**Robot vacuum cleaner that also mops: product brief**

**Who and why**
- Households with hard floors, some short carpets and little time. They want dust and dried-on stains gone in one unattended run.

**Use**
- Finds its way and cleans in dark rooms, up to the walls, and does not fall down stairs.
- Crosses 20 mm door sills.
- Does not wet carpets with a pile of up to 7 mm.
- Dust and water are handled from above, without tools. Hair is cleared from the main brush without tools.

**Targets**
- Body at most 400 mm across, flexible bristles excepted, and 110 mm high.
- At most 4.5 kg empty.
- Suction 6,000 Pa with the inlet shut.
- Carries 150 g of dust, in at least 350 ml, and 290 g of water.
- Mops a strip at least 240 mm wide.
- Travels at 0.25 m/s or more.
- Battery supply of 14.4 V; rated power 55 W in ordinary cleaning; 2.8 hours a charge at standard suction.

**Must fit**
- Our existing dock: 20 V, 1.2 A. Its two sprung contacts are 84 mm apart, 119 mm ahead of the robot's centre, and touch from below at 10 mm above the floor.

**Environment**
- Indoors, with fine dust, hair, wet floors and mild detergent.

**Volume, cost and making**
- 300,000 a year.
- A mid-priced product: cost matters in every piece, but it must last.
- The maker moulds plastics and assembles household appliances.
- Its moulds can have side slides, but no lifters inside a part and no turning cores.

# The design

## What the floor and the dock ask

At the mass limit, with both loads aboard, the robot weighs 4.5 + 0.15 + 0.29 = 4.94 kg, or 48.5 N. A 20 mm sill with 100 mm ramps slopes at 11.3 degrees and needs 48.5 × sin 11.3° = 9.5 N of drive. The other hard cases are a full tank with the mop off the floor, a jammed wheel, and a wheel hanging over an edge.

## Choices that set the layout

| Question | Taken | Alternative, and why it loses |
|---|---|---|
| Outline | Round, axle through the centre | A D shape 400 mm wide and 400 mm long, with its axle in the middle, has corners 283 mm from the centre. It needs a 566 mm circle to turn. |
| Mapping | Lidar in a turret, 17 mm above the top panel | A flush camera saves the 17 mm but needs light. |
| Mopping | Two spinning pads | A dragged cloth rubs at travel speed, 0.3 m/s. A 137 mm pad at 180 rpm rubs at 1.3 m/s at its edge. |
| Dry carpets | Each pad drive rises | Pads taken off by hand break an unattended run. |
| Balance | 0.51 kg steel bar over the caster | The 0.405 kg battery would have to move 0.51 × 126.5 / 0.405 = 159 mm forward, past the nose. |

From the front come the caster, battery, roller, dust bin, blower and pads. The tank lies over the pads, where 20 mm of height is left. Upwards, the belly is at 10 mm, the battery ends at 50, the main board lies at 55.5, the deck's top is at 76 and the panel's at 80. The turret ends at 97.

## Wheels that reach down

Each 70 mm wheel hangs on a swinging gear case, 56 mm ahead of its pivot. It drops 56.25 × sin 26° = 24.7 mm. A long spring pulls with 15 N on a 33.5 mm horn: 15 × 33.5 / 56.25 = 8.9 N at the tyre, and the arm's weight adds about 1 N.

Three 45:12 stages give 52.7:1. The motor's 5.5 mN m becomes 0.2 N m at 73% efficiency, so two wheels push with 2 × 0.2 / 0.035 = 11.4 N against the 9.5 needed. Two stages, at 14:1, would ask more than 14 mN m of the same motor.

A jammed wheel sees 0.75 N m. Through the last gear's two flats, 3.5 mm long, that is roughly 80 MPa at their edges. This gear is therefore sintered steel. The ABS hub spreads the same torque over 10.8 mm, at about 25 MPa.

## A roller that follows the floor

The 40 mm roller lies between the wheels in a housing that pivots 49 mm behind it. The housing rises 6 degrees and sinks 2, about 5 and 1.7 mm at the roller. Gears of 7.1:1 turn the motor's 9 mN m into 0.05 N m at 1,200 rpm.

Air runs through a foam-sealed throat into the bin, then through filter, duct and blower to the rear grille. The 56 mm impeller at 33,000 rpm has a tip speed of 97 m/s. Density times speed squared is 11.3 kPa, so 6,000 Pa asks for just over half of it.

## Pads that press, spin and rise

Each pad has its own motor and a 42:1 worm: 6 mN m × 42 × 50% = 0.126 N m. With about 3.2 N on the floor, a friction of 0.6 and a mean radius of 47 mm, the pad needs 0.09 N m. A ball bearing at the worm's tip takes the thrust.

The whole drive slides on two 4 mm pins. An eccentric with a throw of 4.6 mm raises it 8 mm and lets it sink 1.2 mm. At the top, springs and weight come to about 6 N: 6 × 4.6 = 28 N mm, against the lift motor's 80.

## Pieces for 300,000 a year

| Pieces | Material | Process |
|---|---|---|
| Outer shells, lid, covers, tank, ducts, roller housing, hubs | ABS | Injection moulding |
| Chassis, deck, turret guard, wheel hoods | PC-ABS | Injection moulding |
| Bin, windows, button cap, lid hinges | PC | Injection moulding |
| Arm and mop gear cases | PA6-GF30 | Injection moulding |
| Caster, side brush, first gears, mop spindles | PA6 | Injection moulding; worm wheels hobbed |
| Pinions, second gears, lift cams | Acetal | Injection moulding |
| Last wheel gears | Sintered steel | Pressed and sintered |
| Worms | Brass C360 | Turning |
| Axles, caster stem | Steel C10C | Cold heading, then machining |
| Nose weight | Steel S235 | Sawn, drilled, tapped, zinc plated |
| Charging plates, mop motor plates | Brass C260, steel DX51D | Stamping |
| Tyres, roller blades, guard lip | TPE | Injection moulding |
| Keypad, tank plug | Silicone | Pressed in a mould |
| Seals, flap, pads | Foam, rubber, microfibre | Die cutting |

Moulding asks for draft, generally 0.6 degrees, and for even walls. Without lifters, the lid's goosenecks are moulded apart and welded on. Without turning cores, the helical worm wheels are hobbed. The snap hooks of the bin lid and the roller guard stand over windows, through which the steel forms their barbs. The grille's holes all lie along one direction, so one slide forms them.

## Bought units, leads and water

Motors, blower, lidar, pump, sensors, bearings and battery are bought. The battery has eight cells: 14.4 V × 5.2 Ah = 75 Wh. The main board lies above it, with most sockets at its edges. Leads pass round the bin's well, and those to wheels, roller and mops have slack for the motion. A pump with two outlets feeds a nozzle over each pad through 3 mm hoses.

## Building it and getting back in

The chassis is the base. Roller module, wheels, hoods, rear cliff sensor, blower, mops, other sensors, weight and board go in from above. Rear shell and deck follow, then the bumper from the front. Battery, bottom cover, roller and brush come from below.

Bin and tank lift out under the lid. The roller guard unclips and the pads hold by magnets. Changing the battery takes nine screws: the bottom cover's eight and the side brush's, whose arms lie under that cover. The side brush takes one, a trade-off for a firm hold.

## Check against the brief

- **Width:** met. The bumper is 352 mm across; the greatest width, from the left pad to the side brush's stiff arms, is 68.5 + 273.7 + 29 = 371 mm.
- **Height:** met, 97 mm.
- **Mass:** 3.8 kg by estimate, within the limit; to be weighed.
- **Suction:** the blower is rated at 6,000 Pa; leaks at the seals are to be tested. There is no margin, so any shortfall needs a stronger blower.
- **Dust:** met. 58 × 161 × 55 mm is 514 ml, less about 70 for filter and grip.
- **Water:** about 308 ml by estimate against 290, a thin margin; to be tested.
- **Mopped strip:** 275 mm, met in width. The pads are 138 mm apart and 137 across, so a 1 mm line between them may stay unwiped; their soft edges must grow until they meet, then be tested, also on dried-on stains. Alongside a wall they stop 176 − 137.5 = 38.5 mm short; swinging the tail, where they pass the rim by 15 mm, must still be programmed.
- **Speed:** met. 83 rpm × π × 70 mm = 0.30 m/s.
- **Run time:** 75 Wh / 26 W = 2.9 h at standard suction; to be tested. At rated load all but the blower takes 81 − 40 = 41 W; if the mean draw exceeds 75 / 2.8 = 26.8 W, the battery needs larger capacity.
- **Power:** the estimated 26 W of standard suction is within 55 W. Full suction with every drive at rated load takes 5.6 A, or 81 W, and exceeds it. If the buyer counts that as ordinary cleaning, the blower must be slowed.
- **Sills:** missed for square ones. The bumper's lower edge is at 14.3 mm, so a higher square edge trips it. Ramped 20 mm sills are to be tested. Before release the buyer must say whether square sills of that height are meant; if so, ramps for them must be supplied with the robot. Their width, their hold on the floor and their cost are still to be worked out, and the model lacks them. A higher nose would not be enough, since at a square 20 mm edge the 70 mm wheels would need a friction of √(35² − 15²) / 15 = 2.1.
- **Carpet:** the pads rise 8 mm against 7, but the lift switch trips at 7.5; how far the tyres sink into the carpet is to be tested. Beyond 7.5 mm, the cam's throw must grow.
- **Darkness:** met, since the lidar brings its own light.
- **Walls and stairs:** the side brush sweeps 50 mm beyond the rim, and four cliff sensors watch the floor under the front half; both to be tested. With these alone the robot could back over a stair, fall and hit someone below, so a fifth looks down between the pads, 148 mm behind the axle. In reverse the robot drives straight, at 0.1 m/s at most, and brakes at 0.5 m/s² when this sensor or an outer one of the front four loses the floor: it stops in 0.1² / (2 × 0.5) = 0.01 m, or 10 mm. Harder braking could tip it over the edge. With the centre of mass about 45 mm up by estimate, this already uses 0.5 / 9.81 × 45 = 2.3 mm of the 4 mm by which that centre lies ahead of the axle. If the robot backs to an edge at 50 degrees from square, a wheel, 116 mm out, has only 148 − 116 × tan 50° = 10 mm left when the rear sensor warns; at a greater slant the outer front sensors must warn. Near that angle, and at the corner of a stairwell, a wheel can still pass the edge beside the sensors, and only its drop switch then stops the drives. The 10 mm stop leaves nothing over, so each wheel needs a cliff sensor behind it, which the model lacks. All these cases are to be tested, on wet floors too.
- **Dock:** met in the place and height of the contacts; charging at 20 V and 1.2 A is to be tested.
- **Emptying and hair:** met, without tools.
- **Life and surroundings:** not shown. Motor and gear life, bearing seals and the plastics' resistance to detergent must be worked out and tested.
- **Cost:** not costed; to be worked out before release.

The weakest spot is balance. With both loads aboard and the pads up, the centre of mass is estimated only 4 mm ahead of the axle. The caster then carries 41.6 × 4 / 124 = 1.3 N, and a climb or a hard start can unload it. On the 11.3-degree ramp the centre moves back 45 × tan 11.3° = 9 mm, so the caster lifts. The bar must grow by at least 0.18 kg, and room for that be found. Without the bar the robot would sit back on its tail.

design.py (build123d, millimetres) builds the pieces and their assembly, and ends with product, the parts list, where each made piece names the folder of its shop programs. Its other words: bodies: what moves as one, the first standing still; joins: how the copies of a body hold; joints: a tree, each at 0 in the pose drawn; flexible: thin and springy; stops: copies that meet at the end of a range; couples: gears, screws, belts and cables; followers: pushed along until they touch; rolls: how it runs on the floor; springs: their two ends; cables: drawn only; order: each copy with the way it comes from, and how far; show: about six seconds of the product at work; along: threaded on before the wire is fixed; bends: pressed aside as the other moves; limbs: a latch, tab or flap that bends as part of its piece; yearly: how many are made in a year; spec: the ratings, loads, sizes and flows of such a product; turn: leaves its place by turning; drives: what moves each axis; tools: tool points with their payload. Part 1 of 4:

FILE: design.py
"""Robot vacuum and mop with a lidar turret, two spinning pads and a rear water tank. X is forward, Y left, Z up."""

from functools import cache
from math import acos, atan2, cos, degrees, hypot, pi, radians, sin, tan

from build123d import *


LEFT, RIGHT = 1, -1
SIDES = (LEFT, RIGHT)
CUT, KEEP = Mode.SUBTRACT, Mode.INTERSECT


def polar(r, angle, about=(0, 0)):
    return about[0] + r * cos(radians(angle)), about[1] + r * sin(radians(angle))


def both(*points):
    """The points on the left, then their twins on the right."""
    return [(x, side * y) for side in SIDES for x, y in points]


# Moulding
DRAFT, LAND = 0.6, 2.8
SLOPE = tan(radians(DRAFT))
WALL, THIN, RIB = 2, 1.8, 1.4
CORNER, WALL_ROOT, ROOT = 0.9, 1.2, 0.6  # radii inside a shell's corners, at the foot of the chassis' walls, and at that of a rib or post
SHUT_OFF = 3.5  # the lean of steel that shuts on steel
GATE_POCKET_D, GATE_POCKET = 7, 0.6  # room for a gate's vestige
PILOT, CLEAR, BOSS = 2.3, 3.2, 6.4  # for 2.9 thread-forming screws
SMALL_PILOT, SMALL_CLEAR, SMALL_BOSS = 1.75, 2.4, 4.8  # for 2.2 thread-forming screws

# Body
RADIUS, HEIGHT = 175, 97
BELLY, SKIRT, RIM, TOP = 10, 16, 79, 80
SKIN = 2.4
PANEL_R, PANEL_UNDER = 162, 78
SEAM_X, SEAM = 60, 0.6
LIP_UNDER = 74
SHELL_LIP_R, BUMPER_LIP_R, BUMPER_LIP_UNDER = 163, 165, 74.6
BEVEL = ((-14, 174.4), (-4.8, 163))
GRILLE_Z, GRILLE_ROWS, GRILLE_PITCH, GRILLE_ROW, GRILLE_D, DIMPLE = 39.5, 7, 3.6, 3.1, 2.2, 1
GRILLE_END, GRILLE_OPEN = 46.4, (7, 32.3)
SPEAKER_ANGLE, SPEAKER_R, SPEAKER = 256, 165.5, (6, 28, 26)
SPEAKER_COLUMN, SPEAKER_PITCH, SPEAKER_D = 2.8, 3.2, 1.8
SHELL_SIDE_TAB, SHELL_SIDE_Z = (-18, 157), 68
SHELL_REAR_TAB, SHELL_REAR_Z, SHELL_RIB_W = (-164, 15.5), 26, 12.8

# Bumper
BUMPER_END, BUMPER_TRAVEL = -2, 4
STRIP_BOTTOM, STRIP_FLANGE, STRIP_TOP, STRIP_R = 14.3, 15.8, 22.5, 166
FRONT_WINDOW = dict(angle=0, aside=0, width=100, height=40, corner=8)
SIDE_WINDOW = dict(angle=-90, aside=41, width=45.5, height=31, corner=4)
FUNNEL_ANGLE = -76.3
WINDOW_Z, PANE = 47, 1.2
BUMPER_PEG, PEG_D = (140, 71), 5
BUMPER_SPRING_Y, BUMPER_SPRING_X, BUMPER_SPRING_Z = 92, (113.5, 139), 22.3
FLAG_Y, FLAG_TIP, BUMP_SWITCH_SCREW = 81, 135, (120.5, 81)
OPTO_W, OPTO_EAR_W, OPTO_PLAY = 10, 8, 0.1  # an optical switch's body and ear, and their play to each of the cheeks that clock them
BUMP_CHEEK_X = (122.5, 129.8)

# Turret, buttons and lid
LIDAR_X = 60
CAP_R, CAP_UNDER, COLLAR_TOP, OPENING_R, HEAD_R = 34, 89, 79.4, 40, 29.5
DISC_D, DISC_T = 65, 0.5
TURRET_POSTS, POST_W, POST_BLEND = (0, 120, 240), 4.6, 1.5
LENS_ANGLE, LENS_Z = -57, 85
LIDAR_SCREWS = [polar(44, a) for a in (50, 130, 230, 310)]
LIDAR_EAR, LIDAR_EAR_T, LIDAR_MOTOR = 66, 1.6, (-39, 0)
BUTTON_X, BUTTON_L, BUTTON_W, BUTTON_TRAVEL = 125, 35, 19, 1
KEY_PITCH, KEY_SWITCH_H, KEY_GAP, KEY_PRELOAD, KEY_PILL = 22, 1.6, 0.25, 0.1, 1  # over B3U tact switches
BUTTON_BOARD_Z, BUTTON_BOARD, BUTTON_SCREW_Y, BUTTON_SOCKET = 68.4, (40, 40), 15.5, (-3, -4, -90)
HINGE_X, HINGE_Y, HINGE_Z, HINGE_W, HINGE_PIN, HINGE_TAIL, LID_OPEN = 66, 114, 75, 20, 4, 23, 100
GUSSET_L, GUSSET_W = 31, 3  # under each hinge's foot
COVER_PEGS = both((70, 62), (82, 130), (112, 90), (146, 34))
COVER_HOOKS, COVER_HOOK_W, COVER_CATCH = ((63.5, 76, 180), (140, 62, 0)), 8, 69.5

# Chassis and deck
FLOOR_UNDER, FLOOR = 16.2, 19
FLOOR_R, FRONT_WALL_R = 168, 165.6
BUTTRESSES = (14, 44.5, 54, 60, 68, 88, -14, -44.5, -88)
DECK_UNDER, DECK, DECK_R, DECK_FLANGE = 73.5, 76, 160.5, 71.8
DECK_POSTS, TRAY_POSTS = both((110, 108), (62, 137)), both((-87, 123), (-135, 92))
WELL_DEPTH = 4
BELLY_SCREWS = both((104, 84), (52, 128), (-13, 95), (-30, 157.5))
BELLY_INSIDE, BELLY_WELL = 12.2, 14.4
BATTERY_X, BATTERY, BATTERY_Z = 86.5, (38, 137, 38), BELLY_INSIDE
BAY_ROOF, BATTERY_PLUG, BATTERY_PLUG_Y = 50.4, (6.4, 15, 6.5), 87.5
BOARD_Z, BOARD_T = 55.5, 1.6
BOARD_OUTLINE = ((68, -82), (122, -82), (140, -64), (140, 64), (122, 82), (68, 82))
BOARD_SCREWS = both((73, 77), (130, 32))
# The main board's sockets: where each mouth lies, and the way it faces
SOCKETS = {
    "battery": (86.5, 82, 90), "left mop": (98, 82, 90), "left lift": (107, 82, 90), "left cliff": (116.6, 82, 90), "left bumper": (128, 76, 45), "carpet": (134.5, 69.5, 45),
    "front left cliff": (140, 54, 0), "charge": (140, 18, 0), "obstacle": (140, 0, 0), "front right cliff": (140, -54, 0), "right bumper": (134.5, -69.5, -45), "edge": (128.1, -75.9, -45),
    "right cliff": (116.6, -82, -90), "right lift": (107, -82, -90), "right mop": (98, -82, -90), "speaker": (88, -82, -90),
    "side brush": (68, -66, 180), "pump": (68, -56, 180), "right wheel": (68, -42, 180), "roller": (68, 4, 180), "fan": (68, 16.5, 180), "left wheel": (68, 33, 180),
    "lidar": (114, 0, 180), "buttons": (122, -46, 90),
}
CLIFFS, CLIFF = ((152, 20), (157.5, 77), (152, -20), (157.5, -77), (148, 180)), (8, 18, 12)  # the last looks down between the pads, from under the blower
CARPET_SENSOR, CARPET_D = (118.5, 68), 16
OBSTACLE_X, OBSTACLE_EAR_Y, SENSOR_Z = 154, 32, 40
EDGE_ANGLE, EDGE_R, EDGE_EAR_R = -74, 158.5, 148
PLATE_AT, PLATE, PLATE_T, PLATE_BEND = (119, 42), 16, 0.5, 0.6
TAB_W, TAB_H, TAB_HOLE, TAB_HOLE_Z, PLATE_LEG_H = 4.8, 10.5, 1.4, 6.9, 5.6  # a DIN 46244 tab, 4.8 x 0.5; the other leg as stamped
PLATE_WIRE = (PLATE_AT[0] + PLATE / 2 + PLATE_BEND + PLATE_T / 2, PLATE_AT[1])
TERMINAL, TERMINAL_GRIP = (2.6, 6.4, 14), 6.4
TERMINAL_Z = BELLY + TAB_H - TERMINAL_GRIP
WEIGHT, WEIGHT_X, WEIGHT_Z, WEIGHT_SCREWS, WEIGHT_SEAT = (35, 130, 15), 126.5, 38, both((117, 49)), 2.5

# Tank, bin and air path
TANK_FRONT, TANK_HALF, TANK_BOTTOM, TANK_BAND, TANK_SEAM, TANK_TOP, TANK_WALL = -78, 128.6, 57, 64, 74, 77.3, 1.6
TRAY_UNDER, TRAY, TRAY_R = 55.2, 57, 170.4
LATCH_HALF, LATCH_BACK, LATCH_TRAVEL, LATCH_Z, CATCH_R = 15, -165, 2, 71.6, 170.8
FILLER, FILLER_D, VALVE, VALVE_D = (-110, 84), 18, (-143, -70), 8
FILLER_TAB, FILLER_NOTCH, TANK_GATE = 20, 30, (-112, 0)
VENT, VENT_D = (-130, 0), 2  # under the lid
INLET_EAR, INLET_EAR_Z, VALVE_SEAT = (0, -10), 48.6, TRAY - 1.2
INLET_FLANGE, INLET_RING, INLET_RING_GAP = 52, (5, 1.5), 1.2
BIN_X, BIN_HALF, BIN_TOP, BIN_WALL = (-71, -8.5), 82.5, 75.6, 1.8
BIN_SEAL_T, BIN_RIM = 2, BIN_TOP - 1.4
BIN_MAGNET, BIN_SWITCH_AT, BIN_SWITCH = (-38, -73.5), (-38, -86.7), (8, 3, 10)
FILTER = (9, 80, 50)
MOUTH_Z, MOUTH, GASKET, GASKET_T = 33, (62, 16), (72, 26), 6
INLET_FACE, FAN_FACE = -4.5, -75
FAN, FAN_R, FAN_Z, FAN_EYE, DUCT_TOP = (-117, 0), 33, (32.6, 54), 30, 30.4
FAN_SCREWS = [polar(38, a) for a in (70, 205, 290)]
FAN_RPM, FAN_MOTOR_D, IMPELLER_D, IMPELLER_Z, FAN_BLADES, BLADE_SWEEP = 33000, 36, 56, (FAN_Z[0] + 2, FAN_Z[0] + 9), 9, 40
OUTLET_Y, EXHAUST_X, EXHAUST_TOP, EXHAUST_FOAM_T = (14, FAN_R), -156.5, 51, 6
DUCT_SCREWS = both((-82, 41.5))
PUMP, PUMP_D, PUMP_TOP, NOZZLES = (-147.2, -31), 17, 53, both((-136, 76))

# Spur gears
MODULE, PINION_TEETH, WHEEL_TEETH, SHIFT, BACKLASH = 0.7, 12, 45, 0.3, 0.07
GEAR_FACE, COMPOUND_L, GEAR_PIN, GEAR_PIN_L, PIN_FLOOR = 3.5, 8, 2.5, 16, 1.1
CENTRES = MODULE * (PINION_TEETH + WHEEL_TEETH) / 2 + 0.05

# Drive wheels; the arm's own Z points outboard from its inner face
TYRE_D, TYRE_W, TRACK, TREADS, TREAD_DEPTH, HUB_D = 70, 20, 232, 18, 2.5, 58
TYRE_POCKET = ((31, 0.6), (33.4, 0.6), (30.9, 3.4))  # two in the side wall under each tread block
AXLE_Z = TYRE_D / 2
ARM_Y, ARM_DROP, TRAIN_ANGLE = 127.5, 26, 25
FIRST_GEAR = polar(CENTRES, TRAIN_ANGLE)
SECOND_GEAR = polar(CENTRES, 0, FIRST_GEAR)
AXLE = polar(CENTRES, -TRAIN_ANGLE, SECOND_GEAR)
PIVOT_X = -AXLE[0]
ARM_R, ARM_DEPTH, GEAR_LEVELS, PIN_FEET = 19, 14.8, (2.3, 6.3, 10.3), (-1.1, PIN_FLOOR)
ARM_SCREWS, PIN_SLOT = ((16.5, -13.2), (37, -14.7), (28, 24.8)), 0.2
SLEEVE_D, TRUNNION_D, HORN, HORN_R = 28.6, 8, 33.5, 3.5
BEARING_FIT = 0.006  # m5, in 686, 684 and 683 bearings
AXLE_D, AXLE_END_D, AXLE_FLAT, AXLE_ENDS = 6 + BEARING_FIT, 4 + BEARING_FIT, 2.2, (-19.8, 21.3)
HUB_FACE, HUB_FLAT_TO, INNER_BEARING, OUTER_BEARING = -18, -7, -5.5, 15.8
AXLE_SHOULDER = GEAR_LEVELS[2] + GEAR_FACE
HOOD_X, HOOD_Y, HOOD_UNDER = (-74.5, 39.5), (102.5, 151.3), AXLE_Z + FIRST_GEAR[1] + ARM_R
HOOD_SCREWS = (((44.5, 116), 26), ((-79.5, 138), 26), ((-34, 96), 35.7))
SPRING_Y, SPRING_PEG_X, SPRING_PEG_D = ARM_Y + 8.3, 28, 3.6
DROP_SWITCH, HORN_DROPPED = (-33.2, ARM_Y - 6.2), PIVOT_X + HORN * sin(radians(ARM_DROP)) + HORN_R

# Motors: can diameter and length, shaft diameter, its length and that of its knurl, screw pitch and thread, pilot boss diameter and height
MOTOR_370 = dict(d=24.4, length=31, shaft=2, reach=7, knurl=5, pitch=17, thread=3, boss=(6.4, 1.7))
MOTOR_370_LONG = dict(MOTOR_370, reach=16, knurl=12)
MOTOR_385 = dict(d=27.7, length=38, shaft=2.3, reach=11, knurl=5, pitch=16, thread=2.5, boss=(10, 2.5))
KNURL, MOTOR_HOLES = 0.06, 4

# Roller
ROLLER_X, ROLLER_R, ROLLER_Y, BLADES, BLADE_TWIST = 25, 20, (-82.5, 80), 6, 40
CORE_D, SKIN_D, SQUARE, SQUARE_L, SQUARE_R = (21.8, 18.6), 25, 6.4, 6.5, 1
TUNNEL_R, TUNNEL_Y, GUARD_Z = 21.5, (-92.5, 85.5), (4.5, 6.3)
FLOAT_PIVOT, FLOAT_PIN, FLOAT, SINK = (-24, MOUTH_Z), 5, 6, 2  # the head rises and sinks by so many degrees from where it lies on the floor
ROLLER_PINION_TEETH, ROLLER_GEAR_TEETH, ROLLER_TRAIN_ANGLE = 18, 34, 50
ROLLER_IDLER = MODULE * (PINION_TEETH + ROLLER_GEAR_TEETH) / 2 + 0.05
ROLLER_MOTOR = ROLLER_IDLER + MODULE * (WHEEL_TEETH + ROLLER_PINION_TEETH) / 2 + 0.05
ROLLER_CASE_DEPTH, ROLLER_CASE_SCREWS, ROLLER_LOBE, IDLER_PIN = 12, both((22, 20.5)), 15.5, -3.5
GUARD_X, GUARD_Y, GUARD_HOOK_Y, HOOK_Z = (-6, 55.5), (-99.5, 84.5), 52, 19
GUARD_RAMP = 8.5  # at 45 degrees, up past the belly even when the head has sunk
SILL_X, SILL_Z = ROLLER_X + TUNNEL_R - 0.5, GUARD_Z[1] + 2  # the housing's front wall stands on a sill at the ramp's foot
SLOT_HALF, LIP_T, LIP_REACH, LIP_CLEAR = 15.5, 1.2, 5, 0.8
ROLLER_BAY = (-7.5, 58, -101.3, 101.3)
LUG_END = ROLLER_BAY[1] + 4
LUG_UNDER = FLOOR + (LUG_END - FLOAT_PIVOT[0]) * tan(radians(SINK))

# Side brush
BRUSH, BRUSH_ANGLE, BRUSH_ARMS, BRUSH_R, BRUSH_ARM_R = (94, -124), -14, 3, 70, 29
BRUSH_MOTOR, BRUSH_SCREWS, BRUSH_EAR = (-16, 20), ((6, 24), (-34, 7)), 26

# Caster
CASTER_X, CASTER_R, TRAIL, CASTER_WHEEL_D, CASTER_WHEEL_W = 131, 19.5, 7, 18, 15
CASTER_RIM, CASTER_PIN_HOLE = 24, 2.96
STEM_D, STEM_Z, CASTER_ROOF, CASTER_BOSS = 4, (18.6, 19.8, 41.5), 27, 39

# Mops; a unit's own origin is on its spindle
MOP, PAD_D, PAD_T, HOLDER_D, PAD_EYE, LIFT = (-100, 69), 137, 4, 131, 28, 8
HOLDER_Z, STEM_HEX, SOCKET_TOP = (5, 6.5), 7, 24.5
WORM_MODULE, WORM_D, WORM_TEETH, WORM_ANGLE, WORM_Z = 0.8, 9.6, 42, 128, 33.5
WORM_LEAD, WORM_CENTRES = pi * WORM_MODULE, (WORM_D + WORM_MODULE * WORM_TEETH) / 2 + 0.1
WORM_ENDS, WORM_HUB_D, WORM_HUB_L, WORM_BORE, WORM_BORE_L, WORM_ROOT_W = (-4, 6), 7, 7, 2, 12.5, 0.5
WORM_CHAMFER = 1.2  # down to the root at both ends, so that the thread runs out blunt
WORM_JOURNAL_D, WORM_COLLAR_D, WORM_BEARING = 3 + BEARING_FIT, 4.2, (-8.4, -5.4)  # for a 683 bearing
MOTOR_PLATE, MOTOR_PLATE_T = (20, 24), 1.5
MOP_MOTOR_FACE, MOP_CASE_R, MOP_CASE_Z, MOP_BEARINGS = 17.5, 20.6, (19.5, 44.5), (21, 38)
MOP_SCREWS, MOP_GUIDES = ((26, -39.3), (27, -4), (-23.5, -2)), ((24, 9), (-14, 21.5))
GUIDE_D, GUIDE_L, GUIDE_SLEEVE, GUIDE_TOP, GUIDE_PLAY = 4, 36, (25.5, 44.2), 52.4, 0.15
CAM, CAM_R, LIFT_MOTOR_X = (-124, 55), 7.2, -129.5
MOP_SAG = 1.2  # a pad can sink this far below the floor
THROW = (LIFT + MOP_SAG) / 2
CAM_TOUCH = degrees(acos(1 - MOP_SAG / THROW))  # the cam meets its lug this many degrees from its lowest
CAM_Z = WORM_Z - MOP_SAG - CAM_R + THROW
CLAMP_X, CLAMP_SPAN, LIFT_CHEEK_L = -141, 10.5, 9.6
LIFT_SWITCH_X, LIFT_SWITCH_Z, LIFT_FLAG_X, LIFT_FLAG_TOP = -138.5, 45, (-128, -124.6), 42


# Outlines


def disc(d, at=(0, 0)):
    return Face(Wire.make_circle(d / 2, Plane((*at, 0))))


def discs(d, points):
    return [disc(d, at) for at in points]


def outline(*points):
    face = Face(Wire.make_polygon([(*p, 0) for p in points]))
    return face if face.normal_at().Z > 0 else -face


def oblong(x0, x1, y0, y1, r=0):
    face = outline((x0, y0), (x1, y0), (x1, y1), (x0, y1))
    return face.fillet_2d(r, face.vertices()) if r else face


def centred(length, width, at=(0, 0), r=0, angle=0):
    return Pos(*at) * Rot(Z=angle) * oblong(-length / 2, length / 2, -width / 2, width / 2, r)


def belt(*circles):
    """The outline of a band round circles (centre, radius), listed anticlockwise."""
    normals = []
    for (a, ra), (b, rb) in zip(circles, circles[1:] + circles[:1]):
        normals.append(degrees(atan2(b[1] - a[1], b[0] - a[0]) - acos((ra - rb) / hypot(b[0] - a[0], b[1] - a[1]))))
    edges = []
    for k, (at, r) in enumerate(circles):
        start, sweep = normals[k - 1], (normals[k] - normals[k - 1]) % 360
        edges.append(Edge.make_three_point_arc(*(polar(r, start + sweep * f, at) for f in (0, 0.5, 1))))
        to, to_r = circles[(k + 1) % len(circles)]
        edges.append(Edge.make_line(polar(r, normals[k], at), polar(to_r, normals[k], to)))
    return Face(Wire(edges))


def sector(r0, r1, a0, a1):
    arcs = [Edge.make_three_point_arc(*(polar(r, a) for a in (a0, (a0 + a1) / 2, a1))) for r in (r1, r0)]
    return Face(Wire([arcs[0], Edge.make_line(arcs[0] @ 1, arcs[1] @ 1), arcs[1], Edge.make_line(arcs[1] @ 0, arcs[0] @ 0)]))


def hexagon(flats):
    return outline(*(polar(flats / 2 / cos(pi / 6), 60 * k) for k in range(6)))


def flatted(d, flat):
    return disc(d) & oblong(-d, flat, -d, d)


def two_flats(d, flat):
    return disc(d) & oblong(-flat, flat, -d, d)


def twins(*faces):
    """Outlines on the left, and their mirror images on the right."""
    return [*faces, *(face.mirror(Plane.XZ) for face in faces)]


def teeth(count, module=MODULE, shift=0.0, backlash=BACKLASH):
    """A 20 degree involute gear with a tooth on +X."""
    pressure, pitch = radians(20), module * count / 2
    base, tip, root = pitch * cos(pressure), pitch + module * (1 + shift), pitch - module * (1.25 - shift)
    foot = max(base, root)

    def half(r):
        roll = acos(min(base / r, 1))
        return degrees((module * (pi / 2 + 2 * shift * tan(pressure)) - backlash) / (2 * pitch) + tan(pressure) - pressure - tan(roll) + roll)

    edges, step = [], 360 / count
    for a in (k * step for k in range(count)):
        for way in (-1, 1):
            edges.append(Edge.make_three_point_arc(*(polar(r, a + way * half(r)) for r in (foot, (foot + tip) / 2, tip))))
            if root < foot:
                edges.append(Edge.make_line(polar(root, a + way * half(foot)), polar(foot, a + way * half(foot))))
        edges.append(Edge.make_three_point_arc(*(polar(tip, a + way * half(tip)) for way in (-1, 0, 1))))
        edges.append(Edge.make_three_point_arc(*(polar(root, b) for b in (a + half(foot), a + step / 2, a + step - half(foot)))))
    face = Face(Wire(edges))
    return face if face.normal_at().Z > 0 else -face


# Solids, and the features that add them to the part being built or cut them from it


def rounded_at(solid, z, r):
    """The solid with its edges at that level rounded."""
    return solid.fillet(r, [edge for edge in solid.edges() if all(abs((edge @ f).Z - z) < 1e-4 for f in (0, 0.5, 1))])


def footed(solid, r):
    """An upright wall or post with a fillet round its root."""
    box = solid.bounding_box()
    floor = Solid.make_box(box.size.X + 20, box.size.Y + 20, 1, Plane(box.min - Vector(10, 10, 1)))
    standing = (floor + solid).solid()
    top = standing.faces().filter_by(Plane.XY).sort_by(Axis.Z)[1]
    return (standing.fillet(r, top.inner_wires()[0].edges()) - floor).solid()


def prisms(outlines, z0, z1, draft=0.0, on=Plane.XY, nose=0.0, foot=0.0):
    """Outlines drawn from z0 to z1 of a plane; with draft they narrow toward z1. nose rounds the edges at z1, foot fillets the root at z0."""
    way, solids = 1 if z1 > z0 else -1, []
    z0 -= way * foot / 20  # a root's fillet runs out just inside the floor
    for face in (f for shape in (outlines if isinstance(outlines, list) else [outlines]) for f in shape.faces()):
        solid = Solid.extrude(Pos(Z=z0) * face, (0, 0, z1 - z0))
        if draft:
            walls = [f for f in solid.faces() if f.bounding_box().size.Z > abs(z1 - z0) / 2]
            solid = solid.draft(walls, Plane((0, 0, z0), z_dir=(0, 0, way)), draft)
        if nose:
            solid = rounded_at(solid, z1, nose)
        if foot:
            solid = footed(solid, foot) if way > 0 else footed(solid.mirror(Plane.XY), foot).mirror(Plane.XY)
        solids.append(on.location * solid)
    return solids


def ring(profile, at=(0, 0)):
    """A profile of (radius, z) turned about an upright axis; a third number rounds that corner."""
    section = outline(*(corner[:2] for corner in profile))
    for r, z, radius in (corner for corner in profile if len(corner) > 2):
        section = section.fillet_2d(radius, section.vertices().sort_by_distance((r, z, 0))[:1])
    return Pos(*at) * Solid.revolve(Plane.XZ * section, 360, Axis.Z)


def straight(outlines, z0, z1, mode=Mode.ADD, on=Plane.XY):
    add(prisms(outlines, z0, z1, 0, on), mode=mode)


def drafted(outlines, z0, z1, mode=Mode.ADD, draft=DRAFT, on=Plane.XY, nose=0.0, foot=0.0):
    add(prisms(outlines, z0, z1, draft, on, nose, foot), mode=mode)


def turned(profile, mode=Mode.ADD, at=((0, 0),)):
    add([ring(profile, point) for point in at], mode=mode)


def pilot_holes(points, mouth, floor, d=PILOT):
    """Cored holes for thread-forming screws, each with a lead-in."""
    lead, taper = 0.4 if floor > mouth else -0.4, abs(floor - mouth) / 2 * SLOPE
    turned([(0, mouth), (d / 2 + 0.4, mouth), (d / 2 + taper, mouth + lead), (d / 2 - taper, floor), (0, floor)], CUT, points)


def bosses(points, root, tip, d=BOSS, pilot=PILOT, floor=None):
    drafted(discs(d, points), root, tip)
    pilot_holes(points, tip, root if floor is None else floor, pilot)


def seat(d, mouth, floor, at=((0, 0),)):
    """A round seat with a lead-in chamfer; a deep one is drafted down to a straight land."""
    way, rest = 1 if floor > mouth else -1, abs(floor - mouth) - 0.3 - LAND
    wall = [(d / 2 + 2 * rest * SLOPE, mouth + way * 0.3), (d / 2, floor - way * LAND)] if rest > 0.3 else [(d / 2, mouth + way * 0.3)]
    turned([(0, mouth), (wall[0][0] + 0.3, mouth), *wall, (d / 2, floor), (0, floor)], CUT, at)


def gate_pocket(at, z):
    """A dimple in a face that a moulding lies on, under that moulding's gate."""
    drafted(disc(GATE_POCKET_D + 2 * GATE_POCKET, at), z, z - GATE_POCKET, CUT, 45)


SIDE_ON = Plane.XZ  # outlines in (x, z), drawn along -y
END_ON = Plane.YZ  # outlines in (y, z), drawn along +x


def across(outlines, y0, y1, mode=Mode.ADD):
    straight(outlines, -y0, -y1, mode, SIDE_ON)


def facing(angle):
    """The plane square to a radius of the body: outlines in (along the rim, z), drawn outward."""
    return Plane((0, 0, 0), x_dir=(*polar(1, angle + 90), 0), z_dir=(*polar(1, angle), 0))


def mirrored(piece):
    with BuildPart() as twin:
        add(mirror(piece, Plane.XZ, mode=Mode.PRIVATE))
    return twin.part


# The skin


def skin_r(z, depth=0.0):
    """The radius of the side wall, which leans in by its draft."""
    return RADIUS - depth - (z - SKIRT) * SLOPE


def skin_cone(depth):
    return ring([(0, 0), (skin_r(0, depth), 0), (skin_r(HEIGHT, depth), HEIGHT), (0, HEIGHT)])


def rim_crest():
    return [(skin_r(RIM - 0.7), RIM - 0.7), (skin_r(RIM, 0.7), RIM), (skin_r(RIM, 2.6), RIM)]


def rear_plan(inset=0.0):
    """All that lies behind the two bevels at the ends of the rear shell."""
    (x0, y0), (x1, y1) = BEVEL
    slope = (x1 - x0) / (y1 - y0)
    edge = [(x0 + slope * (y - y0) - inset * hypot(1, slope), y) for y in (150, 190)]
    return outline((-200, -190), *((x, -y) for x, y in edge[::-1]), *edge, (-200, 190))


def grille_hole(at, lean=1.0, d=GRILLE_D):
    """A grille hole, flattened by the lean of the wall so that it is even on the skin."""  # round holes are drawn as octagons
    return outline(*((at[0] + u * lean, at[1] + v) for u, v in (polar(d / 2, 22.5 + 45 * k) for k in range(8))))


def grille_pins():
    """Staggered rows of holes, open before the blower and blind elsewhere; all lie along X, for one side core."""
    pins = []
    for row in range(GRILLE_ROWS):
        z = GRILLE_Z + (row - GRILLE_ROWS // 2) * GRILLE_ROW
        for angle in (degrees(GRILLE_PITCH / RADIUS) * (k + (row + 1) % 2 / 2) for k in range(-40, 41)):
            if abs(angle) < GRILLE_END:
                (x, y), lean = polar(skin_r(z), 180 + angle), cos(radians(angle))
                depth = (SKIN + 1.2 if GRILLE_OPEN[0] < abs(angle) < GRILLE_OPEN[1] else DIMPLE) / lean
                pins += prisms(grille_hole((y, z), lean), x + depth, x - 2, on=END_ON)
    return pins


def speaker_pins():
    """Three open columns before the speaker, and two blind ones on each side."""
    pins = []
    for column in range(-3, 4):
        count = 8 - column % 2
        x, y = polar(skin_r(GRILLE_Z), SPEAKER_ANGLE + degrees(column * SPEAKER_COLUMN / RADIUS))
        holes = [grille_hole((x, GRILLE_Z + (k - (count - 1) / 2) * SPEAKER_PITCH), d=SPEAKER_D) for k in range(count)]
        pins += prisms(holes, -y - (DIMPLE if abs(column) > 1 else SKIN + 1.2), 2 - y, on=SIDE_ON)
    return pins


def side_tab():
    x, y = SHELL_SIDE_TAB
    return oblong(x - 4.5, x + 4.5, y - 4.5, y + 7.5)


def rear_tab():
    x, y = SHELL_REAR_TAB
    return oblong(x - 8.5, x + 4, y - 4, y + 4)


@cache
def rear_wall():
    """The rear shell before its grilles."""
    with BuildPart() as shell:
        turned([(RADIUS, SKIRT), *rim_crest(), (SHELL_LIP_R, 75.6), (SHELL_LIP_R, LIP_UNDER - 1), (SHELL_LIP_R + 0.6, SKIRT)])
        crest = ring([(SHELL_LIP_R + 2, 75), (skin_r(RIM, 2), 75), (skin_r(RIM, 2), RIM), (SHELL_LIP_R + 2.1, RIM)])  # the rim's crest turns in along each bevel
        add((crest & prisms(oblong(-30, 0, -200, 200), SKIRT, TOP)[0]) - prisms(rear_plan(WALL + 0.7), TOP, SKIRT, DRAFT)[0])
        drafted(rear_plan(), SKIRT - 1, TOP, KEEP)
        room = ring([(0, 0), (skin_r(0, SKIN), 0), (skin_r(76.6, SKIN), 76.6), (165.5, LIP_UNDER), (0, LIP_UNDER)])
        add(room & prisms(rear_plan(WALL), SKIRT - 1, TOP, DRAFT)[0], mode=CUT)
        drafted(oblong(-200, -100, -TANK_HALF - 0.5, TANK_HALF + 0.5), TOP, TANK_BAND, CUT)
        # Screw tabs, and the lip that the tank's latch catches under
        straight(twins(side_tab()), SHELL_SIDE_Z, SHELL_SIDE_Z + WALL)
        inside = ring([(0, SHELL_SIDE_Z), (SHELL_LIP_R - 0.1, SHELL_SIDE_Z), (SHELL_LIP_R, LIP_UNDER), (SHELL_LIP_R, TOP), (0, TOP)])
        add([post - inside for post in prisms(twins(centred(10, 6, (SHELL_SIDE_TAB[0], SHELL_LIP_R - 0.8))), LIP_UNDER + 0.5, SHELL_SIDE_Z, DRAFT)])
        straight(twins(rear_tab()), SHELL_REAR_Z, SHELL_REAR_Z + WALL)
        slope = prisms(outline((-174, SHELL_REAR_Z), (-TRAY_R + 0.2, SHELL_REAR_Z), (-TRAY_R - 0.2, TANK_BAND), (-174, TANK_BAND)), -30, 30, on=SIDE_ON)[0]
        ribs = prisms(twins(centred(20, SHELL_RIB_W, (-170, SHELL_REAR_TAB[1]))), TANK_BAND, SHELL_REAR_Z, SHUT_OFF)
        add([rib & slope & skin_cone(SKIN / 2) for rib in ribs])
        straight(sector(CATCH_R, skin_r(TANK_BAND, 1), 177.5, 182.5), TANK_BAND - WALL, TANK_BAND)
        straight(discs(CLEAR, both(SHELL_SIDE_TAB, SHELL_REAR_TAB)), SKIRT, LIP_UNDER, CUT)
    return shell.part


@cache
def make_rear_shell():
    with BuildPart() as shell:
        add(rear_wall())
        add(grille_pins() + speaker_pins(), mode=CUT, clean=False)
    return shell.part


def window_outline(window, inset=0.0):
    return centred(window["width"] - 2 * inset, window["height"] - 2 * inset, (window["aside"], WINDOW_Z), window["corner"] - inset)


def front_half():
    return oblong(BUMPER_END, 200, -200, 200)


@cache
def make_bumper():
    tongue = STRIP_TOP + 1.7
    with BuildPart() as bumper:
        turned([(skin_r(STRIP_TOP), STRIP_TOP), *rim_crest(), (BUMPER_LIP_R, 76), (BUMPER_LIP_R, BUMPER_LIP_UNDER), (168, BUMPER_LIP_UNDER), (skin_r(76.4, SKIN), 76.4, CORNER),
                (skin_r(tongue, SKIN), tongue), (skin_r(tongue, 1.22), tongue), (skin_r(STRIP_TOP, 1.2), STRIP_TOP)])
        for side in SIDES:  # the rim's crest turns in at each end
            across(outline((BUMPER_END, 75.8), (BUMPER_END, RIM), (BUMPER_END + 2.4, RIM), (BUMPER_END + 8, 75.8)), side * (BUMPER_LIP_R + 0.1), side * skin_r(RIM, 2))
        drafted(front_half(), STRIP_TOP - 1, TOP, KEEP)
        for window in (FRONT_WINDOW, SIDE_WINDOW):
            on = facing(window["angle"])
            add(prisms(window_outline(window), 150, 180, on=on)[0] - skin_cone(PANE), mode=CUT)
            straight(window_outline(window, 2), 150, 180, CUT, on)
    return bumper.part


def strip_tab():
    return outline((131, 77), (135, 66), (155, 66), (137, 98), (131, 98))


@cache
def make_bumper_strip():
    tongue, (x, y), spring_x = STRIP_TOP + 1.5, BUMPER_PEG, BUMPER_SPRING_X[1]
    with BuildPart() as strip:
        turned([(skin_r(STRIP_TOP), STRIP_TOP), (RADIUS + 1, SKIRT + 1), (RADIUS - 1.4, STRIP_BOTTOM), (STRIP_R, STRIP_BOTTOM), (STRIP_R, STRIP_FLANGE), (172.5, STRIP_FLANGE, 0.8),
                (172.6, tongue), (173.6, tongue), (173.65, STRIP_TOP)])
        drafted(front_half(), STRIP_BOTTOM - 1, tongue + 1, KEEP)
        # Tabs with the guide slots, spring cups and switch flags
        straight(twins(strip_tab()), STRIP_BOTTOM, STRIP_FLANGE)
        straight(twins(belt(((x + 0.1, y), PEG_D / 2 + 0.1), ((x + BUMPER_TRAVEL - 0.1, y), PEG_D / 2 + 0.1))), STRIP_BOTTOM, STRIP_FLANGE, CUT)
        cup = centred(6.4, 10.2, (spring_x - 1.4, BUMPER_SPRING_Y)) - centred(10, 7, (spring_x - 5, BUMPER_SPRING_Y))
        drafted(twins(cup, oblong(FLAG_TIP, FLAG_TIP + 10, FLAG_Y - 0.8, FLAG_Y + 0.8)), STRIP_FLANGE, 27)
    return strip.part


def pane(window):
    return (prisms(window_outline(window, 0.1), 150, 180, on=facing(window["angle"]))[0] & skin_cone(0)) - skin_cone(PANE)


@cache
def make_front_window():
    with BuildPart() as window:
        add(pane(FRONT_WINDOW))
    return window.part


def funnel(grow):
    """The faceted hollow before the edge sensor."""
    steps = ((RADIUS + 0.5, 40, 25, 0), (RADIUS - 4, 17, 20, -7))
    return Solid.make_loft([(facing(FUNNEL_ANGLE).offset(x - grow) * centred(w + 2 * grow, h + 2 * grow, (y, WINDOW_Z))).outer_wire() for x, w, h, y in steps], ruled=True)


@cache
def make_side_window():
    with BuildPart() as window:
        add(pane(SIDE_WINDOW))
        add(funnel(PANE) & skin_cone(PANE / 2))
        add(funnel(0), mode=CUT)
    return window.part


def top_panel(x0, x1):
    """The round top between two places along X, with the turret's opening."""
    turned([(0, PANEL_UNDER), (PANEL_R, PANEL_UNDER), (PANEL_R, TOP - 0.9), (PANEL_R - 1.3, TOP), (0, TOP)])
    straight(oblong(x0, x1, -RADIUS, RADIUS), DECK, TOP, KEEP)
    turned([(0, DECK), (OPENING_R, DECK), (OPENING_R, TOP - 0.5), (OPENING_R + 0.5, TOP), (0, TOP)], CUT, [(LIDAR_X, 0)])


LID_GATE = (0, 0)


@cache
def make_lid():
    edge = SEAM_X - SEAM / 2
    with BuildPart() as lid:
        top_panel(-RADIUS, edge)
        across(outline((edge, TOP - 0.6), (edge - 1.1, PANEL_UNDER), (edge, PANEL_UNDER)), -RADIUS, RADIUS, CUT)
        # Ribs that rest on the deck, the gate's pip, and ribs that place the hinges
        straight(twins(sector(DECK_R - 1.6, DECK_R - 0.4, 70, 117), *(oblong(-70, 36, y, y + 1.2) for y in (92, 126)), oblong(10, 11.2, 20, 92.5)), PANEL_UNDER, DECK)
        straight(disc(5, LID_GATE), PANEL_UNDER, DECK)
        straight(twins(*(centred(14, 1.2, (49, HINGE_Y + way * (HINGE_W / 2 + 0.65))) for way in SIDES)), PANEL_UNDER, DECK + 0.5)
    return lid.part


@cache
def make_lid_hinge():
    """A gooseneck that swings round the front cover's edge; its tail meets the deck from below when the lid stands open, past centre."""
    under, inner, outer, end, stop = PANEL_UNDER - HINGE_Z, 8.2, 12.6, HINGE_W / 2 + HINGE_PIN, DECK_UNDER - HINGE_Z
    with BuildPart() as hinge:
        neck = sector(inner, outer, 150, 292) & oblong(-20, 20, -20, under)
        tail = Rot(Z=LID_OPEN) * outline((-HINGE_TAIL - 1, stop), (-HINGE_TAIL - 1, stop - 3), (-13, stop - 4.2), (-7, stop - 3.5), (0, stop - 1.2), (0, 1), (-4, 1), (-8, stop))
        foot = outline((-34, under), (-34, under - 1.8), (-15.5, under - 1.8), (-13.4, -0.6), (-11.5, -4.5), (-9, -3), (-9, under))
        for way in SIDES:
            drafted([neck, tail & oblong(-20, 20, 1 - HINGE_TAIL, 20), foot, disc(2 * under - 0.5)], 0, way * HINGE_W / 2)
            drafted(outline((-GUSSET_L, under - 1), (-GUSSET_L, under - 1.8), (-16, -3), (-10.5, -6), (-10.5, under - 1)), 0, way * GUSSET_W / 2)
            turned([(0, 0), (HINGE_PIN / 2 + 0.07, 0), (HINGE_PIN / 2 - 0.04, way * (end - 0.4)), (HINGE_PIN / 2 - 0.4, way * end), (0, way * end)])
    return hinge.part


def button_outline(grow=0.0):
    reach = (BUTTON_L - BUTTON_W) / 2
    return belt(((-reach, 0), BUTTON_W / 2 + grow), ((reach, 0), BUTTON_W / 2 + grow))


def at_cover_hooks(shape):
    """A shape at each of the front cover's snap hooks; its own X is the way that the barb points."""
    return [Pos(x, side * y) * Rot(Z=angle) * shape for x, y, angle in COVER_HOOKS for side in SIDES]


@cache
def make_front_cover():
    barb, half = COVER_CATCH - 0.05, COVER_HOOK_W / 2
    hook = outline((-1.6, PANEL_UNDER), (0, PANEL_UNDER), (0, barb + 0.08), (0.6, barb - 0.35), (0.6, barb - 0.8), (-0.2, barb - 2.5), (-1.45, barb - 2.5))
    with BuildPart() as cover:
        top_panel(SEAM_X + SEAM / 2, RADIUS)
        straight(Pos(BUTTON_X, 0) * button_outline(0.25), DECK, TOP, CUT)
        # A rim and pegs that stand in the deck, hooks that snap under it and let go when prised, and pads over the hinge pins
        straight([sector(DECK_R - 1.6, DECK_R - 0.4, *span) for span in ((-66, -26), (-20, 20), (26, 66))], PANEL_UNDER, DECK)
        turned([(0.8, PANEL_UNDER), (3.05, PANEL_UNDER), (3, DECK), (2, DECK), (1.94, 72), (1.8, 71.5), (0.9, 71.5)], at=COVER_PEGS)
        add(at_cover_hooks(prisms(hook, -10, 10, on=SIDE_ON)[0] & prisms(oblong(-5, 5, -half, half), PANEL_UNDER, barb - 3, DRAFT)[0]))
        straight(twins(*(centred(6, 3, (HINGE_X, HINGE_Y + way * (HINGE_W + HINGE_PIN + 0.6) / 2)) for way in SIDES)), PANEL_UNDER, HINGE_Z + HINGE_PIN / 2 + 0.15)
    return cover.part


KEYS = [(way * KEY_PITCH / 2, 0) for way in SIDES]
KEYPAD, KEY_UNDER = (36, 16), BUTTON_BOARD_Z + BOARD_T + KEY_SWITCH_H + KEY_GAP + KEY_PRELOAD
KEY_TOP = KEY_UNDER + KEY_PILL


@cache
def make_button_cap():
    """Pressed at one end it rocks on the other: the near key moves 0.79 mm, of which it needs 0.5 to click, and the far key 0.21, which is less than its gap."""
    with BuildPart() as cap:
        straight(button_outline(), PANEL_UNDER, TOP)
        chamfer(cap.edges().group_by(Axis.Z)[-1], 0.3)
        straight(button_outline(1.5), DECK + BUTTON_TRAVEL, PANEL_UNDER)
        straight(button_outline(-1.5), DECK, TOP - 1.6, CUT)
        straight(discs(3, KEYS), TOP - 1.6, KEY_TOP - KEY_PRELOAD)  # stems that press the keypad
    return cap.part


@cache
def make_keypad():
    """Two silicone domes that lift the cap, each with a thin pill over its tact switch, and a hole for the lamp."""
    base = BUTTON_BOARD_Z + BOARD_T
    with BuildPart() as pad:
        straight(centred(*KEYPAD, r=3), base, base + 1)
        turned([(0, base), (6.2, base), (6.2, base + 1), (3.2, KEY_TOP), (0, KEY_TOP)], at=KEYS)
        turned([(0, KEY_UNDER), (1.6, KEY_UNDER), (2, KEY_UNDER + 0.3), (2.7, KEY_UNDER + 0.3), (5.2, base + 0.8), (5.2, base), (0, base)], CUT, KEYS)
        straight(disc(5), base, base + 1, CUT)
    return pad.part


@cache
def make_turret_guard():
    flange, collar = PANEL_UNDER - 0.4, COLLAR_TOP
    with BuildPart() as guard:
        turned([(0, HEIGHT - DISC_T), (DISC_D / 2 + 0.1, HEIGHT - DISC_T), (DISC_D / 2 + 0.1, HEIGHT), (CAP_R - 0.7, HEIGHT), (CAP_R - 0.1, HEIGHT - 0.7), (CAP_R, CAP_UNDER), (0, CAP_UNDER)])
        drafted(disc(2 * CAP_R - 4.4), CAP_UNDER, HEIGHT - 2.5, CUT, 1, nose=CORNER)
        turned([(CAP_R + 0.5, DECK), (OPENING_R + 2, DECK), (OPENING_R + 2, flange), (37.6, flange), (37.4, collar), (CAP_R + 0.4, collar)])
        band = ring([(HEAD_R + 0.9, HEIGHT - 2), (CAP_R - 1, HEIGHT - 2), (CAP_R - 1, CAP_UNDER), (CAP_R, CAP_UNDER), (CAP_R + 0.4, collar), (CAP_R + 1, collar), (CAP_R + 1, DECK), (HEAD_R + 1.1, DECK)])
        add([band & post for post in prisms([centred(10, POST_W, polar(CAP_R, a), angle=a) for a in TURRET_POSTS], HEIGHT - 2, DECK, DRAFT)])
        corner, rim = POST_W / 2 - 0.15 + POST_BLEND, band - prisms(disc(2 * CAP_R - 4.4), DECK, HEIGHT)[0]
        blend = oblong(-corner + 0.3, corner - 0.3, CAP_UNDER - POST_BLEND, CAP_UNDER) - discs(2 * POST_BLEND, [(way * corner, CAP_UNDER - POST_BLEND + 0.03) for way in SIDES])
        add([rim & prisms(blend, HEAD_R, OPENING_R, on=facing(a))[0] for a in TURRET_POSTS])
        # Ears with the bosses that take the lidar's screws
        straight(discs(10, LIDAR_SCREWS), DECK, flange)
        bosses(LIDAR_SCREWS, DECK, LIDAR_EAR + 2 * WALL, 6, floor=DECK + 0.5)
    return guard.part


@cache
def make_turret_disc():
    with BuildPart() as plate:
        Cylinder(DISC_D / 2, DISC_T, align=(Align.CENTER, Align.CENTER, Align.MIN))
    return plate.part


# The tank


LATCH_WALL, LATCH_FLOOR, TANK_LEDGE = LATCH_BACK + LATCH_TRAVEL, TANK_BOTTOM + TANK_WALL - 0.2, TANK_BAND + 0.3
LATCH_SLOT_X = LATCH_BACK - 1.68


def tank_plan(inset=0.0):
    """The tank's front and sides; the rim cuts its back."""
    return oblong(-200, TANK_FRONT - inset, inset - TANK_HALF, TANK_HALF - inset, 5 - inset)


def latch_recess(grow=0.0, slot=True):
    """The room for the latch, with the slot for its flange and for the gate on that flange's edge."""
    front, half = LATCH_WALL + 0.16 + grow, LATCH_HALF + 0.35 + grow
    recess = oblong(-230, front, -half, half)
    return recess + oblong(LATCH_SLOT_X - grow, front, -half - 3, half + 3) if slot else recess


def latch_mouth():
    """A wedge that leans for a shut-off, and is as wide as the recess at the band's ledge."""
    flare = (TANK_SEAM - TANK_LEDGE) * (tan(radians(SHUT_OFF)) - SLOPE)
    return prisms(latch_recess(flare, slot=False), TANK_SEAM, LATCH_FLOOR, SHUT_OFF)[0]


def tank_rim(inset=0.0):
    band, low = skin_r(TANK_SEAM, inset), TRAY_R - inset
    step = TANK_LEDGE + inset
    return [(0, TANK_BOTTOM + inset), (low - 0.15, TANK_BOTTOM + inset), (low, step), (band - 0.12, step), (band, TANK_SEAM), (0, TANK_SEAM)]


def tank_body():
    return rounded_at((ring(tank_rim()) & prisms(tank_plan(), TANK_SEAM, TANK_BOTTOM, DRAFT)[0]).solid(), TANK_BOTTOM, CORNER + TANK_WALL)

@cache
def make_tank():
    with BuildPart() as tank:
        add(tank_body())
        room = ring(tank_rim(TANK_WALL)) & prisms(tank_plan(TANK_WALL) - latch_recess(TANK_WALL), TANK_SEAM, TANK_BOTTOM, DRAFT)[0]
        add(rounded_at(room.solid(), TANK_BOTTOM + TANK_WALL, CORNER), mode=CUT)
        # The latch's recess; under the band its mouth leans, for the mould's halves to shut along it
        recess = prisms(latch_recess(), TANK_SEAM, LATCH_FLOOR, DRAFT)[0]
        add(recess & (latch_mouth() + prisms(oblong(LATCH_SLOT_X, 0, -50, 50), LATCH_FLOOR, TANK_SEAM)[0]), mode=CUT)
        # Baffles and the hole for the valve
        drafted(twins(centred(44, 1.5, (-120, 40))), TANK_BOTTOM + TANK_WALL, TANK_SEAM, foot=ROOT)
        straight(disc(VALVE_D, VALVE), TANK_BOTTOM, TANK_BOTTOM + TANK_WALL, CUT)
    return tank.part


def filler_recess(grow=0.0):
    return belt((FILLER, FILLER_D / 2 + 4 + grow), ((FILLER[0], FILLER[1] - FILLER_NOTCH), 8 + grow))


@cache
def make_tank_top():
    under = TANK_TOP - TANK_WALL
    with BuildPart() as top:
        turned([(0, TANK_SEAM), (skin_r(TANK_SEAM), TANK_SEAM), *rim_crest(), (166, TANK_TOP), (0, TANK_TOP)])
        drafted(tank_plan() - latch_recess(slot=False), TANK_SEAM, TOP, KEEP)
        room = ring([(0, 70), (skin_r(70, TANK_WALL), 70), (skin_r(77.2, TANK_WALL), 77.2), (171.8, 77.2), (166, under), (0, under)])
        add(room & prisms(tank_plan(TANK_WALL) - latch_recess(TANK_WALL), 70, TOP)[0], mode=CUT)
        # The weld is a shear joint: a tongue runs all round inside the tub's wall, and is drawn as welded
        bore, inner = (disc(2 * skin_r(TANK_SEAM, inset)) & (tank_plan(inset) - latch_recess(inset)) for inset in (TANK_WALL - 0.03, TANK_WALL + 1.2))
        add(prisms(bore, TANK_SEAM - 1.4, TANK_TOP - 0.05)[0] - prisms(inner, TANK_SEAM - 1.4, TANK_TOP, DRAFT)[0])
        # The filler's neck, in a recess with a notch for the finger that lifts the plug's tab
        straight(filler_recess(TANK_WALL), TANK_TOP, under - 1.5)
        straight(disc(FILLER_D + 3, FILLER), under, 72)
        straight(filler_recess(), TANK_TOP, under, CUT)
        seat(FILLER_D, under, 72, [FILLER])
        # The vent lets out the air above the neck's end as the tank fills, and lets air in as the pump draws
        straight(disc(VENT_D, VENT), under, TANK_TOP, CUT)
    return top.part


@cache
def make_tank_plug():
    with BuildPart() as plug:
        turned([(0, 1.5), (FILLER_D / 2 + 3.5, 1.5), (FILLER_D / 2 + 3.5, 0), (FILLER_D / 2 + 0.35, 0), (FILLER_D / 2 + 0.35, -4), (FILLER_D / 2 - 0.6, -5),
                (FILLER_D / 2 - 2, -5), (FILLER_D / 2 - 2, 0), (0, 0)])
        straight(belt(((0, -FILLER_D / 2), 6), ((0, -FILLER_TAB), 5)), 1.5, 0.6)  # the pull tab stands clear of the recess's floor
    return plug.part


@cache
def make_tank_latch():
    """The button in the tank's band; its own Z points to the rear, from its open end."""
    floor, high = TANK_BOTTOM + TANK_WALL - LATCH_Z, RIM - 0.2 - LATCH_Z
    place = (Pos(LATCH_BACK, 0, LATCH_Z) * facing(180).location).inverse()
    with BuildPart() as latch:
        drafted(centred(2 * LATCH_HALF, 2 * high, r=0.8), 0, 12)
        add(place * skin_cone(0), mode=KEEP)
        add(prisms(centred(25, 10.5, r=2.5), 5, 12)[0] - place * skin_cone(0.5), mode=CUT)
        straight(oblong(-LATCH_HALF - 2.5, LATCH_HALF + 2.5, floor, TANK_SEAM - 0.2 - LATCH_Z), 0, 1.5)
        drafted(centred(2 * LATCH_HALF - 3, 2 * high - 3, r=1.2), 0, 7.2, CUT, nose=CORNER)
        # Spring peg, and the tongue with its lead-in
        straight(disc(3.4), 7.2, 4.4)
        tongue, tip = TANK_BAND - WALL - 0.9 - LATCH_Z, CATCH_R + 1.2 + LATCH_BACK
        straight(outline((tongue, 1), (tongue, tip), (tongue - 0.35, tip), (floor + 0.2, tip - 1.5), (floor + 0.1, 1)), -6, 6, on=END_ON)
    return latch.part


# Chassis, deck and belly


def in_mop(point):
    """A point given along the worm's axis and across it, in the left mop unit's own frame."""
    return polar(point[1], WORM_ANGLE + 90, polar(point[0], WORM_ANGLE))


def shifted(points, by):
    return [(x + by[0], y + by[1]) for x, y in points]


def wheel_opening(grow=0.0):
    inner, outer = HOOD_Y[0] + THIN - grow, HOOD_Y[1] - THIN + grow
    return outline((-43 - grow, inner), (37.5 + grow, inner), (37.5 + grow, ARM_Y + 1 + grow), (21 + grow, ARM_Y + 1 + grow), (21 + grow, outer),
                   (-55 - grow, outer), (-55 - grow, ARM_Y - grow), (-43 - grow, ARM_Y - grow))


def roller_opening(grow=0.0):
    x0, x1, y0, y1 = ROLLER_BAY
    return outline((x0 - grow, y0 - grow), (x1 + grow, y0 - grow), (x1 + grow, 79 - grow), (x1 + 7 + grow, 79 - grow), (x1 + 7 + grow, y1 + grow), (x0 - grow, y1 + grow))


def cliff_outlines(grow=0.0):
    return [centred(CLIFF[0] + 2 * grow, CLIFF[1] + 2 * grow, polar(r, a), 2 + grow, a) for r, a in CLIFFS]


def battery_bay(grow=0.0):
    return centred(BATTERY[0] + 1.2 + 2 * grow, BATTERY[1] + 1.8 + 2 * grow, (BATTERY_X, 0), 1.5 + grow)


def hollow_posts(points, top):
    """Tall bosses, cored out from under the floor."""
    rise = (top - FLOOR) * SLOPE
    drafted(discs(6.8 + 2 * rise, points), FLOOR, top, foot=ROOT)
    turned([(0, FLOOR_UNDER), (1.8 + rise, FLOOR_UNDER), (1.9, top - 10.5), (0, top - 10.5)], CUT, points)
    pilot_holes(points, top, top - 9)


def saddle(x, z, d, y0, y1, base, half):
    """Half a plain bearing on a rib that stands on base or hangs from it."""
    return prisms(oblong(x - half, x + half, y0, y1), base, z, DRAFT)[0] - prisms(disc(d + 0.3, (x, z)), 1 - y0, -1 - y1, on=SIDE_ON)[0]


def arm_saddles(base, half):
    outer = ARM_Y + ARM_DEPTH + THIN
    return [saddle(PIVOT_X, AXLE_Z, SLEEVE_D, ARM_Y - 2.9, ARM_Y - 0.1, base, half), saddle(PIVOT_X, AXLE_Z, TRUNNION_D, outer + 0.1, outer + 2.9, base, 6)]


GUIDES = both(*shifted([in_mop(p) for p in MOP_GUIDES], MOP))
CLAMP_SCREWS = both(*((CLAMP_X, CAM[1] + way * CLAMP_SPAN) for way in SIDES))
LOW_BOSS = 26
MOP_CRADLE = centred(26, 26, shifted([in_mop((MOP_MOTOR_FACE + 6, -WORM_CENTRES))], MOP)[0], 2, WORM_ANGLE)
WALL_END = 91.5
FRONT_WALLS = ((12, 23), (39, WALL_END), (-23, -12), (-46, -39), (-68, -60), (-WALL_END, -80))
